Subject: Comb busbar for rows of six two-pole breakers

Hello,

We build distribution boards and lose too much time on wire jumpers. We need an insulated pin comb busbar that shares one supply among six two-pole breakers. We would take 200,000 a year, at a works cost below 2.50 euros each.

The breakers stand side by side, with twelve terminals in one line at 18 mm pitch, neutral and line in turn from the left. Each terminal takes a flat pin 4 mm wide and 1.5 mm thick, reaching 11 to 12 mm below the breakers' flat tops. All twelve pins must enter together.

A full-length comb must stay within the row's 216 mm. There is 21 mm free above the breakers. From the centre plane of the terminals there is 3.5 mm free towards the rail and 9.5 mm towards the front. Freight and metal are charged by weight, so 100 g is the limit.

The supply is 415 V AC and 100 A, at 40 °C in the board, and may arrive at either end. The comb may give off 7 W when warm, with 100 A running end to end through both poles. The fuse upstream limits a fault to 8 kA peak. Our insulation rules ask for 5.5 mm through air and 6.3 mm along surfaces between poles. The insulation must pass a 960 °C glow wire, and the fitted comb must be IP20. IEC 60947-7-1 and IEC 61439-2 apply.

Electricians push the comb in and pull it out by hand, with up to 100 N. They also shorten it with a hacksaw between any two pins. The cut end must then meet the same insulation rules, using only what came with the comb and no tools to close it.

Could you propose a design?

Regards,
Purchasing, switchboards

The designer's answer:

**How much metal 100 A needs**

Each pole has six pins at 36 mm pitch, so 180 mm lies between its outer pins. With an end feed the first span carries the whole 100 A, and the heat limit assumes that all 180 mm does.

Copper of 10 mm² gives 0.0172 × 0.18 / 10 = 0.31 mΩ a pole. Two poles then lose 6.2 W cold and about 7.5 W at 75 °C, which is over the limit. At 16 mm² the figures are 0.19 mΩ, 3.9 W and 4.7 W, which leaves room for losses in the pins. Going to 25 mm² would add 2 × 9 × 202 × 0.00893 = 32 g and break the 100 g limit. I choose about 16 mm² of ETP copper.

**Two bars on edge, with the pins off centre**

The pin's 1.5 mm thickness sets the strip, so a 16 mm² bar is 10.7 mm wide. There are three ways to place two of them:

- One above the other in the pin plane, they need 2 × 10.7 + 5.5 = 26.9 mm of height. Only 21 mm is free.
- Lying flat, a bar between 1 mm walls is 12.7 mm deep, or 14.3 mm with end caps over it. Only 13 mm is free.
- On edge side by side, 5.7 mm between centres, they fit a profile 9.5 mm deep and 19 mm high.

All pins must end in one plane. Cranking each bar by half the spacing would put that plane in the middle, and the caps would reach 5.55 mm towards the rail, where 3.5 mm is free. So the rear bar, line, stays flat. The front bar, neutral, is cranked by the whole 5.7 mm. The comb then reaches 2.7 mm behind the terminal plane and 8.4 mm in front.

**Getting the neutral past the line bar**

The neutral's teeth cross just inside the profile's mouth, under the divider between the poles. Their undersides are flush with the rim. A line bar with a straight lower edge 6 mm above the mouth would leave only 4.7 mm of air to them. I cut a relief 2.2 mm high over each crank, which makes the gap 6.9 mm round the divider's foot. With the bar 1 mm lower it would be 5.9 mm, enough through air but less than the 6.3 mm asked along surfaces.

The line spine is 11.8 mm tall, 17.7 mm² in section, and keeps 14.4 mm² at the reliefs. Lifting a plain 10.7 mm bar clear instead would make the profile 20.1 mm high. That just fits, but it spends plastic over the whole length to solve a problem at six places.

**A housing that can be sawn at any gap**

Every cut must leave a usable end, so the housing has one section throughout: an E, open towards the breakers. A moulded housing loses here. With 0.5° of draft a slot 17.8 mm deep would widen by 0.3 mm, twice the bar's 0.15 mm of play, and the snap ledges would be undercuts. Extrusion gives parallel slots from one die and suits the price. The material is PC-ABS V0, with 1 mm outer walls and 0.7 mm walls in the hollow divider.

A sawn end leaves the two coppers flush and only 4.2 mm apart. Each cap therefore carries an I-shaped partition that plugs 7.2 mm into the divider's hollow. The surface path must then go over it, and is 7.1 mm. To reach that figure the neutral spine's top sits 3.1 mm below the inside of the roof, which leaves the spine 10.1 mm tall and 15.2 mm² in section. At 2.3 mm the path would be 6.3 mm, with nothing left for scatter or burrs.

Nothing on the cap enters a bar's slot. A flat seat would stop on the burrs of a raw saw cut, so a pocket 0.4 mm deep faces each slot and reaches 0.4 mm beyond the copper. The rest of the seat bears on the profile.

**Holding the bars without screws**

At each tooth's root a peg 3 mm across is half-sheared 0.6 mm out of the strip. Bar and peg together are 2.1 mm thick and the slot is 1.65 mm, so the outer wall springs at least 0.45 mm aside as the peg passes the divider's foot. The peg then sits behind a ledge with 0.2 mm of play.

When the comb is pushed in, the roof stops the line bar and the foot stops the neutral's cranks. When it is pulled out, the pegs carry the load: 100 / 12 = 8 N each if shared evenly.

A bead on each outer wall narrows the slot to 1.35 mm and presses the bar against the divider. This lines up the pins and resists sliding, with an estimated 11 N per full-length bar, still to be tested. Sawing reduces this grip in proportion.

The spines stop 3.6 mm inside the profile. A tail 3 mm tall runs on from each end of each bar, 0.15 mm into the cap's pocket, and stops 0.25 mm short of its floor, so the reliefs stay over the cranks. The two bars' tails are 7.2 mm apart in height, which leaves √(4.2² + 7.2²) = 8.3 mm between poles across the end face.

**Tools for 200,000 combs**

Both bars are stamped from the same 1.5 mm strip in progressive dies. That asks for one thickness, rounded corners and pegs formed in the press. The neutral adds two bends of 1.2 mm inside radius, with 1.8 mm of flat between them. Each comb fills less than half of its enclosing rectangle, so much of the strip returns as scrap.

The caps are injection moulded in PA6 V0, which fills their 0.65 mm walls. They are symmetric, so one straight-pull tool serves both ends. Seven crush ribs grip the profile. Nothing is bought in.

**Putting it together**

1. Lay the sawn profile in a nest.
2. Hold the line bar by its pins in a slotted gauge and push it into the rear slot until the pegs snap in.
3. Push the neutral bar into the front slot, one module to the left.
4. Push a cap onto each end.
5. Test continuity and insulation, and gauge the pins.

**Check against the brief**

The stronger housing named below is still missing from the model that follows. The comb can't be released without it.

- **Cost below 2.50 euros:** not costed, which must be done before release. The extruded housing, the single strip thickness, the shared cap and the lack of fasteners serve it.
- **Pins:** size, pitch and order are met, and the reach is 11.5 mm. Entry is to be tested. The neutral's last bend runs out in the first 1.2 mm below the breaker's top, and 0.2 mm down it is still 0.54 mm out of plane. The buyer must be asked for the entries' free width there.
- **Length within 216 mm:** met, 215 mm.
- **Room around the row:** met in the present model, at 19.8 of 21 mm high over the caps, 2.7 of 3.5 mm behind and 8.4 of 9.5 mm in front. The thicker housing will take up some of this room, so it must be checked again.
- **Mass:** 92 g in the present model. The thicker housing may take all of the 8 g left, so it must be worked out again.
- **Heat:** met by calculation, 4.8 + 1.5 = 6.3 W at 75 °C against 7 W, which it would reach only above 100 °C. The spines lose 4.8 W warm, and the four end teeth, counted to mid-pin, add about 1.5 W.
- **100 A at 40 °C:** to be tested. An end feed means 100 / 14.4 = 6.9 A/mm² at a relief, which is high for a bar, and 100 / 6 = 17 A/mm² in the feed pin, which relies on its terminal for cooling. The copper's temperature must be worked out before release, against what PC-ABS bears. Either end can be fed, through the end breaker's two terminals, but the buyer has still to say whether these take the supply wire beside the pin.
- **8 kA peak:** missed by calculation, to be tested, and the most doubtful item. The bars repel with 2 × 10⁻⁷ × 8,000² / 0.0057 = 2,200 N/m. As a steady load on the bead, 6.3 mm below the roof, that would put about 85 MPa in the wall's root, more than PC-ABS holds. The design relies on the pulse being short and on the clamped pins. The outer walls and the roof over the slots must be thickened until they hold the steady load unaided, and so must the 0.7 mm roof over the divider's hollow, which ties the walls together. Towards the rail 0.8 mm is free, and filling it on both walls adds 2 × 0.8 × 18 × 209 × 0.0012 = 7 g, before the roof's share. Above the caps 1.2 mm is free for the roof. The stiffer walls need their snap and beads worked out again.
- **5.5 mm through air:** met, 6.8 mm as drawn, and 6.6 mm with the neutral bar dropped by its play or with 0.4 mm burrs at a sawn end. That leaves 1.1 mm for scatter.
- **6.3 mm along surfaces:** met by calculation. A sawn and capped end has 7.1 mm as drawn, and 6.6 mm with 0.4 mm copper burrs that lean over the divider or towards the roof. Under the divider's foot, from the neutral spine to a line tooth, IEC rules measure straight across the 1.2 mm gap beside the tooth. With the spine's lower edge 4.6 mm above the mouth, that path is 1.9 + 1.9 + 1.8 + 1.2 = 6.8 mm, and 6.6 mm with the bar dropped by its play. At 3.8 mm above the mouth it would be only 6.0 mm. Both paths keep 0.3 mm for scatter.
- **Glow wire, IP20 and the two standards:** to be tested.
- **100 N by hand:** to be tested on the snapped pegs.
- **Shortening on site:** a cap from the offcut closes the cut by hand. Its grip on second use is to be tested. The cut must miss the necks, which reach 2 mm beyond each side of a pin. The brief allows no file, so the pockets in the cap's seat leave 0.4 mm for a raw cut's burrs, which is to be tested on one. A sawn end has no tails, so there each bar can slide 0.4 mm into its pocket. The reliefs still cover the cranks, as their flat tops reach 4.2 mm each side of the neutral pins' centres and the cranks' far ends only 2 mm. Whether the pins then keep their pitch well enough to enter is to be tested in the breakers. The cap is mandatory.

design.py (build123d, millimetres) builds the pieces and their assembly, and ends with product, the parts list, where each made piece names the folder of its shop programs. Its other words: bodies: what moves as one, the first standing still; joins: how the copies of a body hold; order: each copy with the way it comes from, and how far; stands: false if it is held, hung or bolted down; mounted: what a wall, door or bench holds; part_of: the larger machine; yearly: how many are made in a year; spec: the ratings, loads, sizes and flows of such a product; tools: tool points with their payload.

FILE: design.py
"""Pin comb busbar, 1P+N, 12 modules, 100 A: two copper combs in an extruded profile, with two end caps."""
from math import radians, tan

from build123d import *


# In every piece z = 0 is the profile's mouth, which meets the breakers.
# Pins: standard comb pin 4 x 1.5 x 11.5, for the terminals of DIN 43880 modular devices
MODULE, MODULES = 18, 12
PIN_W, STRIP, PIN_L = 4, 1.5, 11.5
TIP_H, TIP_ANGLE, TIP_R = 1.3, 30, 2.5
CORNER_R = STRIP / 2

# Bars
BAR_SPACING = 5.7
LINE_Z, LINE_TOP = 6, 17.8  # the line spine, 17.7 mm2
NEUTRAL_Z, NEUTRAL_TOP = 4.6, 14.7  # the neutral spine, 15.2 mm2, set lower for creepage over a sawn roof
RELIEF_W, RELIEF_H, RELIEF_ANGLE = 16.5, 2.2, 30  # leaves 14.4 mm2 and 6.9 mm of air over each crank
NECK_W = 8
BEND_R, CRANK_Z = 1.2, 0  # the cranks cross just inside the mouth; their last bend runs out in the terminal's entry
PEG_D, PEG_H, PEG_Z = 3, 0.6, 6.5  # half-sheared at the root of each tooth, they snap in over the ledge
TAIL_W, END_PLAY = 3, 0.25  # a tail at each end of a spine stops on the cap, and keeps the reliefs over the cranks
BURR_ROOM = 0.4  # pockets in the cap's seat clear the burrs of a raw cut, and the tails run on into them
LINE_TAIL_Z, NEUTRAL_TAIL_Z = LINE_TOP - TAIL_W, NEUTRAL_Z  # staggered for creepage
BAR_L = (MODULES - 1) * MODULE + PIN_W
TEETH = [(PIN_W - BAR_L) / 2 + i * MODULE for i in range(0, MODULES, 2)]
TAPER_H = (NECK_W - PIN_W) / 2
PEGS = [TEETH[0] + TAPER_H / 2, *TEETH[1:]]
CRANK_FLAT = BAR_SPACING - 2 * BEND_R - STRIP
CRANK_END, CRANK_TOP = CRANK_Z - BEND_R, CRANK_Z + STRIP + BEND_R

# Profile
LENGTH, DEPTH, HEIGHT = 209.2, 9.5, 19
CROWN_R, SHOULDER_R, EDGE_R = 16, 1.2, 0.2
WALL, WEB = 1, 0.7  # the outer walls and the divider's
LEDGE_W, LEDGE_PLAY, LAND_Z = 0.7, 0.2, 13.5  # the divider's waist runs from its ledge to its upper land
BEAD_Z, BEAD_W, BEAD_ANGLE, PRELOAD = 11.5, 3, 20, 0.15  # a bar springs its wall aside, and slips at about 11 N
OVER_TAILS = LENGTH + 2 * (BURR_ROOM - END_PLAY)
DIVIDER_W = BAR_SPACING - STRIP
FOOT_Z = CRANK_Z + STRIP
LEDGE_Z = PEG_Z - PEG_D / 2 - LEDGE_PLAY
PLAY = (DEPTH - DIVIDER_W) / 2 - WALL - STRIP

# End cap: x = 0 is its seat on the profile's end
CAP_LAP, CAP_NOSE, NOSE_R, NOSE_EDGE_R = 7.2, 2.9, 100, 0.4
CAP_WALL, CAP_END, CAP_GAP, DRAFT = 0.65, 1.4, 0.15, 0.5
SKIRT_LEAD, MOUTH_LEAD = 0.35, 0.25  # they gather the sprung walls and the roof
NOTCH_L, NOTCH_H, NOTCH_R = 4.5, 7.7, 0.8
NOTCH_DRAFT = 3  # the mould's halves shut along the notch
RIB_W, RIB_DRAFT, RIB_ROOT_R = 1.2, 3, 0.3
GRIP_R, GRIP_TIGHT, GRIP_LEAD, GRIP_ZS = 0.4, 0.15, 1.5, (BEAD_Z, 15)  # crush ribs
FLANGE_T = 0.7  # of the partition
PLUG_LEAD, PLUG_ANGLE = 0.5, 15  # the partition's tip finds the divider's hollow
CAP_W = DEPTH + 2 * (CAP_GAP + CAP_WALL)
NOTCH_TOP = (NOTCH_L - CAP_LAP - NOTCH_H * tan(radians(NOTCH_DRAFT)), NOTCH_H - NOTCH_L * tan(radians(NOTCH_DRAFT)))
NOTCH = [(-CAP_LAP, NOTCH_H), NOTCH_TOP, (NOTCH_L - CAP_LAP, 0)]

STANDING = (Align.CENTER, Align.MIN)


def outline(grow=0, below=0):
    """The profile's outside: straight flanks under a crowned roof."""
    with BuildSketch() as shape:
        with Locations((0, HEIGHT - CROWN_R)):
            Circle(CROWN_R + grow)
        with Locations((0, -below)):
            Rectangle(DEPTH + 2 * grow, 2 * HEIGHT, align=STANDING, mode=Mode.INTERSECT)
        fillet(shape.vertices().group_by(Axis.Y)[-1], SHOULDER_R + grow)
    return shape.sketch


def divider(inset=0):
    """The waisted wall between the poles, up through the roof. Inset by a web, it is the hollow in that wall."""
    land = DIVIDER_W / 2 - inset
    flank = [(land, FOOT_Z + inset), (land, LEDGE_Z - inset), (land - LEDGE_W, LEDGE_Z - inset),
             (land - LEDGE_W, LAND_Z - LEDGE_W + inset / 2), (land, LAND_Z + inset / 2), (land, HEIGHT - inset)]
    with BuildSketch() as shape:
        Polygon(*flank, *[(-y, z) for y, z in reversed(flank)], align=None)
        fillet([v for v in shape.vertices() if v.Y > FOOT_Z + BEND_R], EDGE_R)
        fillet(shape.vertices().group_by(Axis.Y)[0], BEND_R - inset)
    return shape.sketch


def make_profile():
    """An E section, open toward the pins. The divider's round foot leads the bars in, and the cranks seat on it."""
    with BuildPart() as profile:
        with BuildSketch(Plane.YZ) as section:
            add(outline())
            Rectangle(DEPTH - 2 * WALL, LINE_TOP, align=STANDING, mode=Mode.SUBTRACT)
            fillet(section.vertices().group_by(Axis.Y)[0], EDGE_R)
            add(divider() & outline())
            add(divider(WEB), mode=Mode.SUBTRACT)
            # A bead on each wall presses its bar on the divider's two lands, and so holds it lengthwise
            with Locations((0, BEAD_Z)), PolarLocations(DEPTH / 2 - WALL, 2):
                Trapezoid(BEAD_W, PLAY + PRELOAD, BEAD_ANGLE, rotation=90, align=STANDING)
        extrude(amount=LENGTH / 2, both=True)
    return profile.part


def spine(top, bottom, neck_z, tail_z, reliefs=()):
    """A bar down to where its necks end, with the pegs toward +y. The cut-off trims the first neck."""
    with BuildPart() as bar:
        with BuildSketch(Plane.XZ) as blank:
            with Locations((0, bottom)):
                Rectangle(BAR_L, top - bottom, align=STANDING)
            with Locations([(x, neck_z) for x in TEETH]):
                Rectangle(NECK_W, bottom - neck_z, align=STANDING)
            for x in reliefs:
                with Locations((x, bottom)):
                    Trapezoid(RELIEF_W, RELIEF_H, RELIEF_ANGLE, align=STANDING, mode=Mode.SUBTRACT)
            Rectangle(BAR_L, HEIGHT, align=STANDING, mode=Mode.INTERSECT)
            fillet([v for v in blank.vertices() if v.Y > neck_z + CORNER_R and abs(v.X) < BAR_L / 2 - CORNER_R], CORNER_R)
            with Locations((0, tail_z)):
                Rectangle(OVER_TAILS, TAIL_W, align=STANDING)
            roots = blank.vertices(Select.LAST).filter_by_position(Axis.Y, bottom + CORNER_R, top - CORNER_R)
            fillet([v for v in roots if abs(v.X) < BAR_L / 2 + CORNER_R], CORNER_R)
        extrude(amount=STRIP / 2, both=True)
        for face, mode in ((-STRIP / 2, Mode.ADD), (STRIP / 2, Mode.SUBTRACT)):
            with BuildSketch(Plane.XZ.offset(face)):
                with Locations([(x, PEG_Z) for x in PEGS]):
                    Circle(PEG_D / 2)
            extrude(amount=-PEG_H, mode=mode)
    return bar.part


def pins(top):
    """The outlines of one pole's pins, with their lead-in tips."""
    with BuildSketch() as row:
        side, tip = PIN_W / 2, PIN_W / 2 - TIP_H * tan(radians(TIP_ANGLE))
        flank = [(tip, -PIN_L), (side, TIP_H - PIN_L), (side, top)]
        with Locations([(x, 0) for x in TEETH]):
            Polygon(*flank, *[(-x, z) for x, z in reversed(flank)], align=None)
        fillet(row.vertices().group_by(Axis.Y)[1], TIP_R)
        fillet(row.vertices().group_by(Axis.Y)[0], CORNER_R)
    return row.sketch


def make_line_bar():
    """The flat bar in the rear slot."""
    with BuildPart() as bar:
        add(spine(LINE_TOP, LINE_Z, TAPER_H, LINE_TAIL_Z, reliefs=[x + MODULE for x in TEETH]))
        with BuildSketch(Plane.XZ):
            with Locations([(x, TAPER_H / 2) for x in TEETH]):
                Trapezoid(NECK_W, TAPER_H, 45, rotation=180)
            add(pins(0))
            Rectangle(BAR_L, 2 * HEIGHT, mode=Mode.INTERSECT)
        extrude(amount=STRIP / 2, both=True)
        shoulders = bar.edges().filter_by(Axis.Y).filter_by_position(Axis.Z, -CORNER_R, TAPER_H + CORNER_R)
        fillet(shoulders.filter_by_position(Axis.X, TEETH[0], BAR_L), CORNER_R)
    return bar.part


def make_neutral_bar():
    """The bar in the front slot. Its teeth are cranked under the divider into the plane of the line pins."""
    upper = Axis((0, STRIP / 2 + BEND_R, CRANK_TOP), (1, 0, 0))
    lower = Axis((0, BAR_SPACING - STRIP / 2 - BEND_R, CRANK_END), (1, 0, 0))
    with BuildPart() as bar:
        add(spine(NEUTRAL_TOP, NEUTRAL_Z, CRANK_TOP, NEUTRAL_TAIL_Z))
        revolve(bar.faces().group_by(Axis.Z)[0], upper, 90)
        with BuildSketch(Plane.XY.offset(CRANK_Z)):
            flank = [(NECK_W / 2, -CRANK_FLAT / 2), (PIN_W / 2, CRANK_FLAT / 2)]
            with Locations([(x, BAR_SPACING / 2) for x in TEETH]):
                Polygon(*flank, *[(-x, y) for x, y in reversed(flank)], align=None)
            Rectangle(BAR_L, HEIGHT, mode=Mode.INTERSECT)
        extrude(amount=STRIP)
        with BuildSketch(Plane.XY.offset(CRANK_END)):
            with Locations([(x, BAR_SPACING) for x in TEETH]):
                Rectangle(PIN_W, STRIP)
        revolve(axis=lower, revolution_arc=90)
        with BuildSketch(Plane.XZ.offset(-BAR_SPACING)):
            add(pins(CRANK_END))
        extrude(amount=STRIP / 2, both=True)
    return bar.part


def sleeve(grow, length, below=0):
    """The profile's outline, grown, and drafted from a cap's mouth toward its nose."""
    mouth = Plane.YZ.offset(-CAP_LAP)
    with BuildPart() as prism:
        with BuildSketch(mouth):
            add(outline(grow, below))
        extrude(amount=length)
        draft(prism.faces().sort_by(Axis.X)[1:-1], mouth, DRAFT)
    return prism.part


def partition():
    """An I section that spans the divider's hollow and bears under its roof."""
    low, high = FOOT_Z + WEB + CAP_GAP, HEIGHT - WEB
    wide = DIVIDER_W - 2 * (WEB + CAP_GAP)
    with BuildSketch() as shape:
        with Locations((0, (low + high) / 2)):
            Rectangle(wide - 2 * LEDGE_W, high - low)
            with GridLocations(0, high - low - FLANGE_T, 1, 2):
                Rectangle(wide, FLANGE_T)
        fillet(shape.vertices(), EDGE_R)
    return shape.sketch


def make_end_cap():
    """Symmetric and clear of the slots, so that one moulding fits either end, as supplied or sawn flush."""
    groove = (CAP_W - 3 * RIB_W) / 2
    with BuildPart() as cap:
        add(sleeve(CAP_GAP + CAP_WALL, CAP_LAP + 2 * CAP_NOSE))
        # The curved nose, grooved into three ribs
        with BuildSketch(Plane.XZ):
            with Locations((CAP_NOSE - NOSE_R, 0)):
                Circle(NOSE_R)
        extrude(amount=CAP_W, both=True, mode=Mode.INTERSECT)
        fillet(cap.faces().sort_by(Axis.X)[-1].edges(), NOSE_EDGE_R)
        with BuildSketch() as grooves:
            with Locations(((CAP_END + CAP_NOSE) / 2, 0)), GridLocations(0, groove + RIB_W, 1, 2):
                Trapezoid(groove, CAP_NOSE - CAP_END, 90 - RIB_DRAFT, rotation=90)
            fillet(grooves.vertices().group_by(Axis.X)[0], RIB_ROOT_R)
        extrude(amount=HEIGHT, mode=Mode.SUBTRACT)
        add(sleeve(CAP_GAP, CAP_LAP, below=WALL), mode=Mode.SUBTRACT)
        mouth = cap.edges(Select.LAST).group_by(Axis.X)[0]
        chamfer([e for e in mouth if e.center().Z > WALL and abs(e.center().Y) < (CAP_W - CAP_WALL) / 2], MOUTH_LEAD)
        # The notch leaves the end pole's letter in sight
        with BuildSketch(Plane.XZ) as notch:
            Polygon((-CAP_LAP, 0), *reversed(NOTCH), align=None)
            fillet(notch.vertices().sort_by_distance(NOTCH_TOP)[0], NOTCH_R)
        extrude(amount=CAP_W, both=True, mode=Mode.SUBTRACT)
        skirts = cap.edges().filter_by_position(Axis.Z, WALL, NOTCH_H).filter_by_position(Axis.X, -CAP_LAP, -WALL)
        chamfer([e for e in skirts if abs(e.center().Y) < (CAP_W - CAP_WALL) / 2], SKIRT_LEAD)
        # A pocket in the seat faces each slot, and clears the burrs of a raw cut
        with BuildSketch(Plane.YZ):
            with Locations((-BAR_SPACING / 2, 0), (BAR_SPACING / 2, 0)):
                Rectangle(STRIP + 2 * BURR_ROOM, LINE_TOP + BURR_ROOM, align=STANDING)
        extrude(amount=BURR_ROOM, mode=Mode.SUBTRACT)
        # The partition plugs into the divider: it parts the poles at a sawn end, and keeps the cap from lifting
        with BuildSketch(Plane.YZ):
            add(partition())
        extrude(amount=PLUG_LEAD - CAP_LAP, taper=DRAFT)
        extrude(cap.faces(Select.LAST).sort_by(Axis.X)[0], PLUG_LEAD, taper=PLUG_ANGLE)
        # Crush ribs grip the profile's flanks and roof and the inside of the divider; each has a ramp at the mouth
        out = GRIP_R - GRIP_TIGHT
        seats = [(DEPTH / 2 + out, z) for z in GRIP_ZS] + [(DIVIDER_W / 2 - LEDGE_W - WEB - out, BEAD_Z)]
        seats += [(-y, z) for y, z in seats] + [(0, HEIGHT + out)]
        with Locations(Plane.YZ.offset(GRIP_LEAD - CAP_LAP)), Locations(seats):
            Cylinder(GRIP_R, CAP_LAP - GRIP_LEAD, align=(Align.CENTER, Align.CENTER, Align.MIN))
            Cone(0, GRIP_R, GRIP_LEAD, align=(Align.CENTER, Align.CENTER, Align.MAX))
    return cap.part


if __name__ == "__main__":
    end_cap = make_end_cap()
    assembly = Compound(children=[
        Location((0, 0, PIN_L)) * make_profile(),  # Profile-1
        Location((0, BAR_SPACING / 2, PIN_L), (0, 0, 180)) * make_line_bar(),  # Line bar-1
        Location((0, -BAR_SPACING / 2, PIN_L)) * make_neutral_bar(),  # Neutral bar-1
        Location((-LENGTH / 2, 0, PIN_L), (0, 0, 180)) * end_cap,  # End cap-1
        Location((LENGTH / 2, 0, PIN_L)) * end_cap,  # End cap-2
    ])

product = {
    "name": "Pin comb busbar 1P+N, 12 modules",
    "yearly": 200000,
    "pieces": {
        "Profile": {"folder": "profile", "material": "PC-ABS V0", "finish": "#efefea plastic"},
        "Line bar": {"folder": "line_bar", "material": "copper ETP", "finish": "copper"},  # half-hard R240, brushed free of burrs
        "Neutral bar": {"folder": "neutral_bar", "material": "copper ETP", "finish": "copper"},  # as the line bar
        "End cap": {"folder": "end_cap", "material": "PA6 V0", "finish": "#fdd116 plastic"},
    },
    "bodies": {"comb": ["Profile-1", "Line bar-1", "Neutral bar-1", "End cap-1", "End cap-2"]},
    "joins": [
        # The bars are pushed in from a gauge that sets their pitch; the pegs catch, the walls' beads grip them and the caps stop them
        ["Line bar-1", "Profile-1", "snap"],
        ["Neutral bar-1", "Profile-1", "snap"],
        # The caps are pushed on by hand, grip by crush ribs and come off again for sawing
        ["End cap-1", "Profile-1", "press"],
        ["End cap-2", "Profile-1", "press"],
    ],
    "order": [
        {"put": ["Profile-1"]},
        {"put": ["Line bar-1"], "from": [0, 0, -1], "travel": HEIGHT},
        {"put": ["Neutral bar-1"], "from": [0, 0, -1], "travel": HEIGHT + PIN_L},
        {"put": ["End cap-1"], "from": [-1, 0, 0], "travel": 2 * CAP_LAP},
        {"put": ["End cap-2"], "from": [1, 0, 0], "travel": 2 * CAP_LAP},
    ],
    "stands": False,
    "mounted": ["Line bar-1", "Neutral bar-1"],  # only their twelve pins, each in a breaker's screw terminal
    "part_of": "distribution board",
    "spec": {
        "mates": [["Line bar-1", "comb", [-MODULE / 2, BAR_SPACING / 2, PIN_L], [0, 0, -1]],
                  ["Neutral bar-1", "comb", [MODULE / 2, BAR_SPACING / 2, PIN_L], [0, 0, -1]]],
        "swap": {"pull": [0, 0, 1], "grip": "Profile-1", "live": False, "tools": True},
        "volts": 415, "amps": 100, "hz": 50,
        "ka": 10,  # prospective, behind a breaker or fuse that limits the peak to 8 kA
        "watts_lost": 5,  # hot, with 100 A through the whole of both spines
        "ip": 20,  # once installed, with every pin in a terminal or under a cover
        "loads": [{"on": "Profile-1", "newtons": 100, "way": [0, 0, way]} for way in (-1, 1)],  # plugged in and pulled out by hand
        "size": [LENGTH + 2 * CAP_NOSE, CAP_W, PIN_L + HEIGHT + CAP_GAP + CAP_WALL], "grams": 92,
    },
}
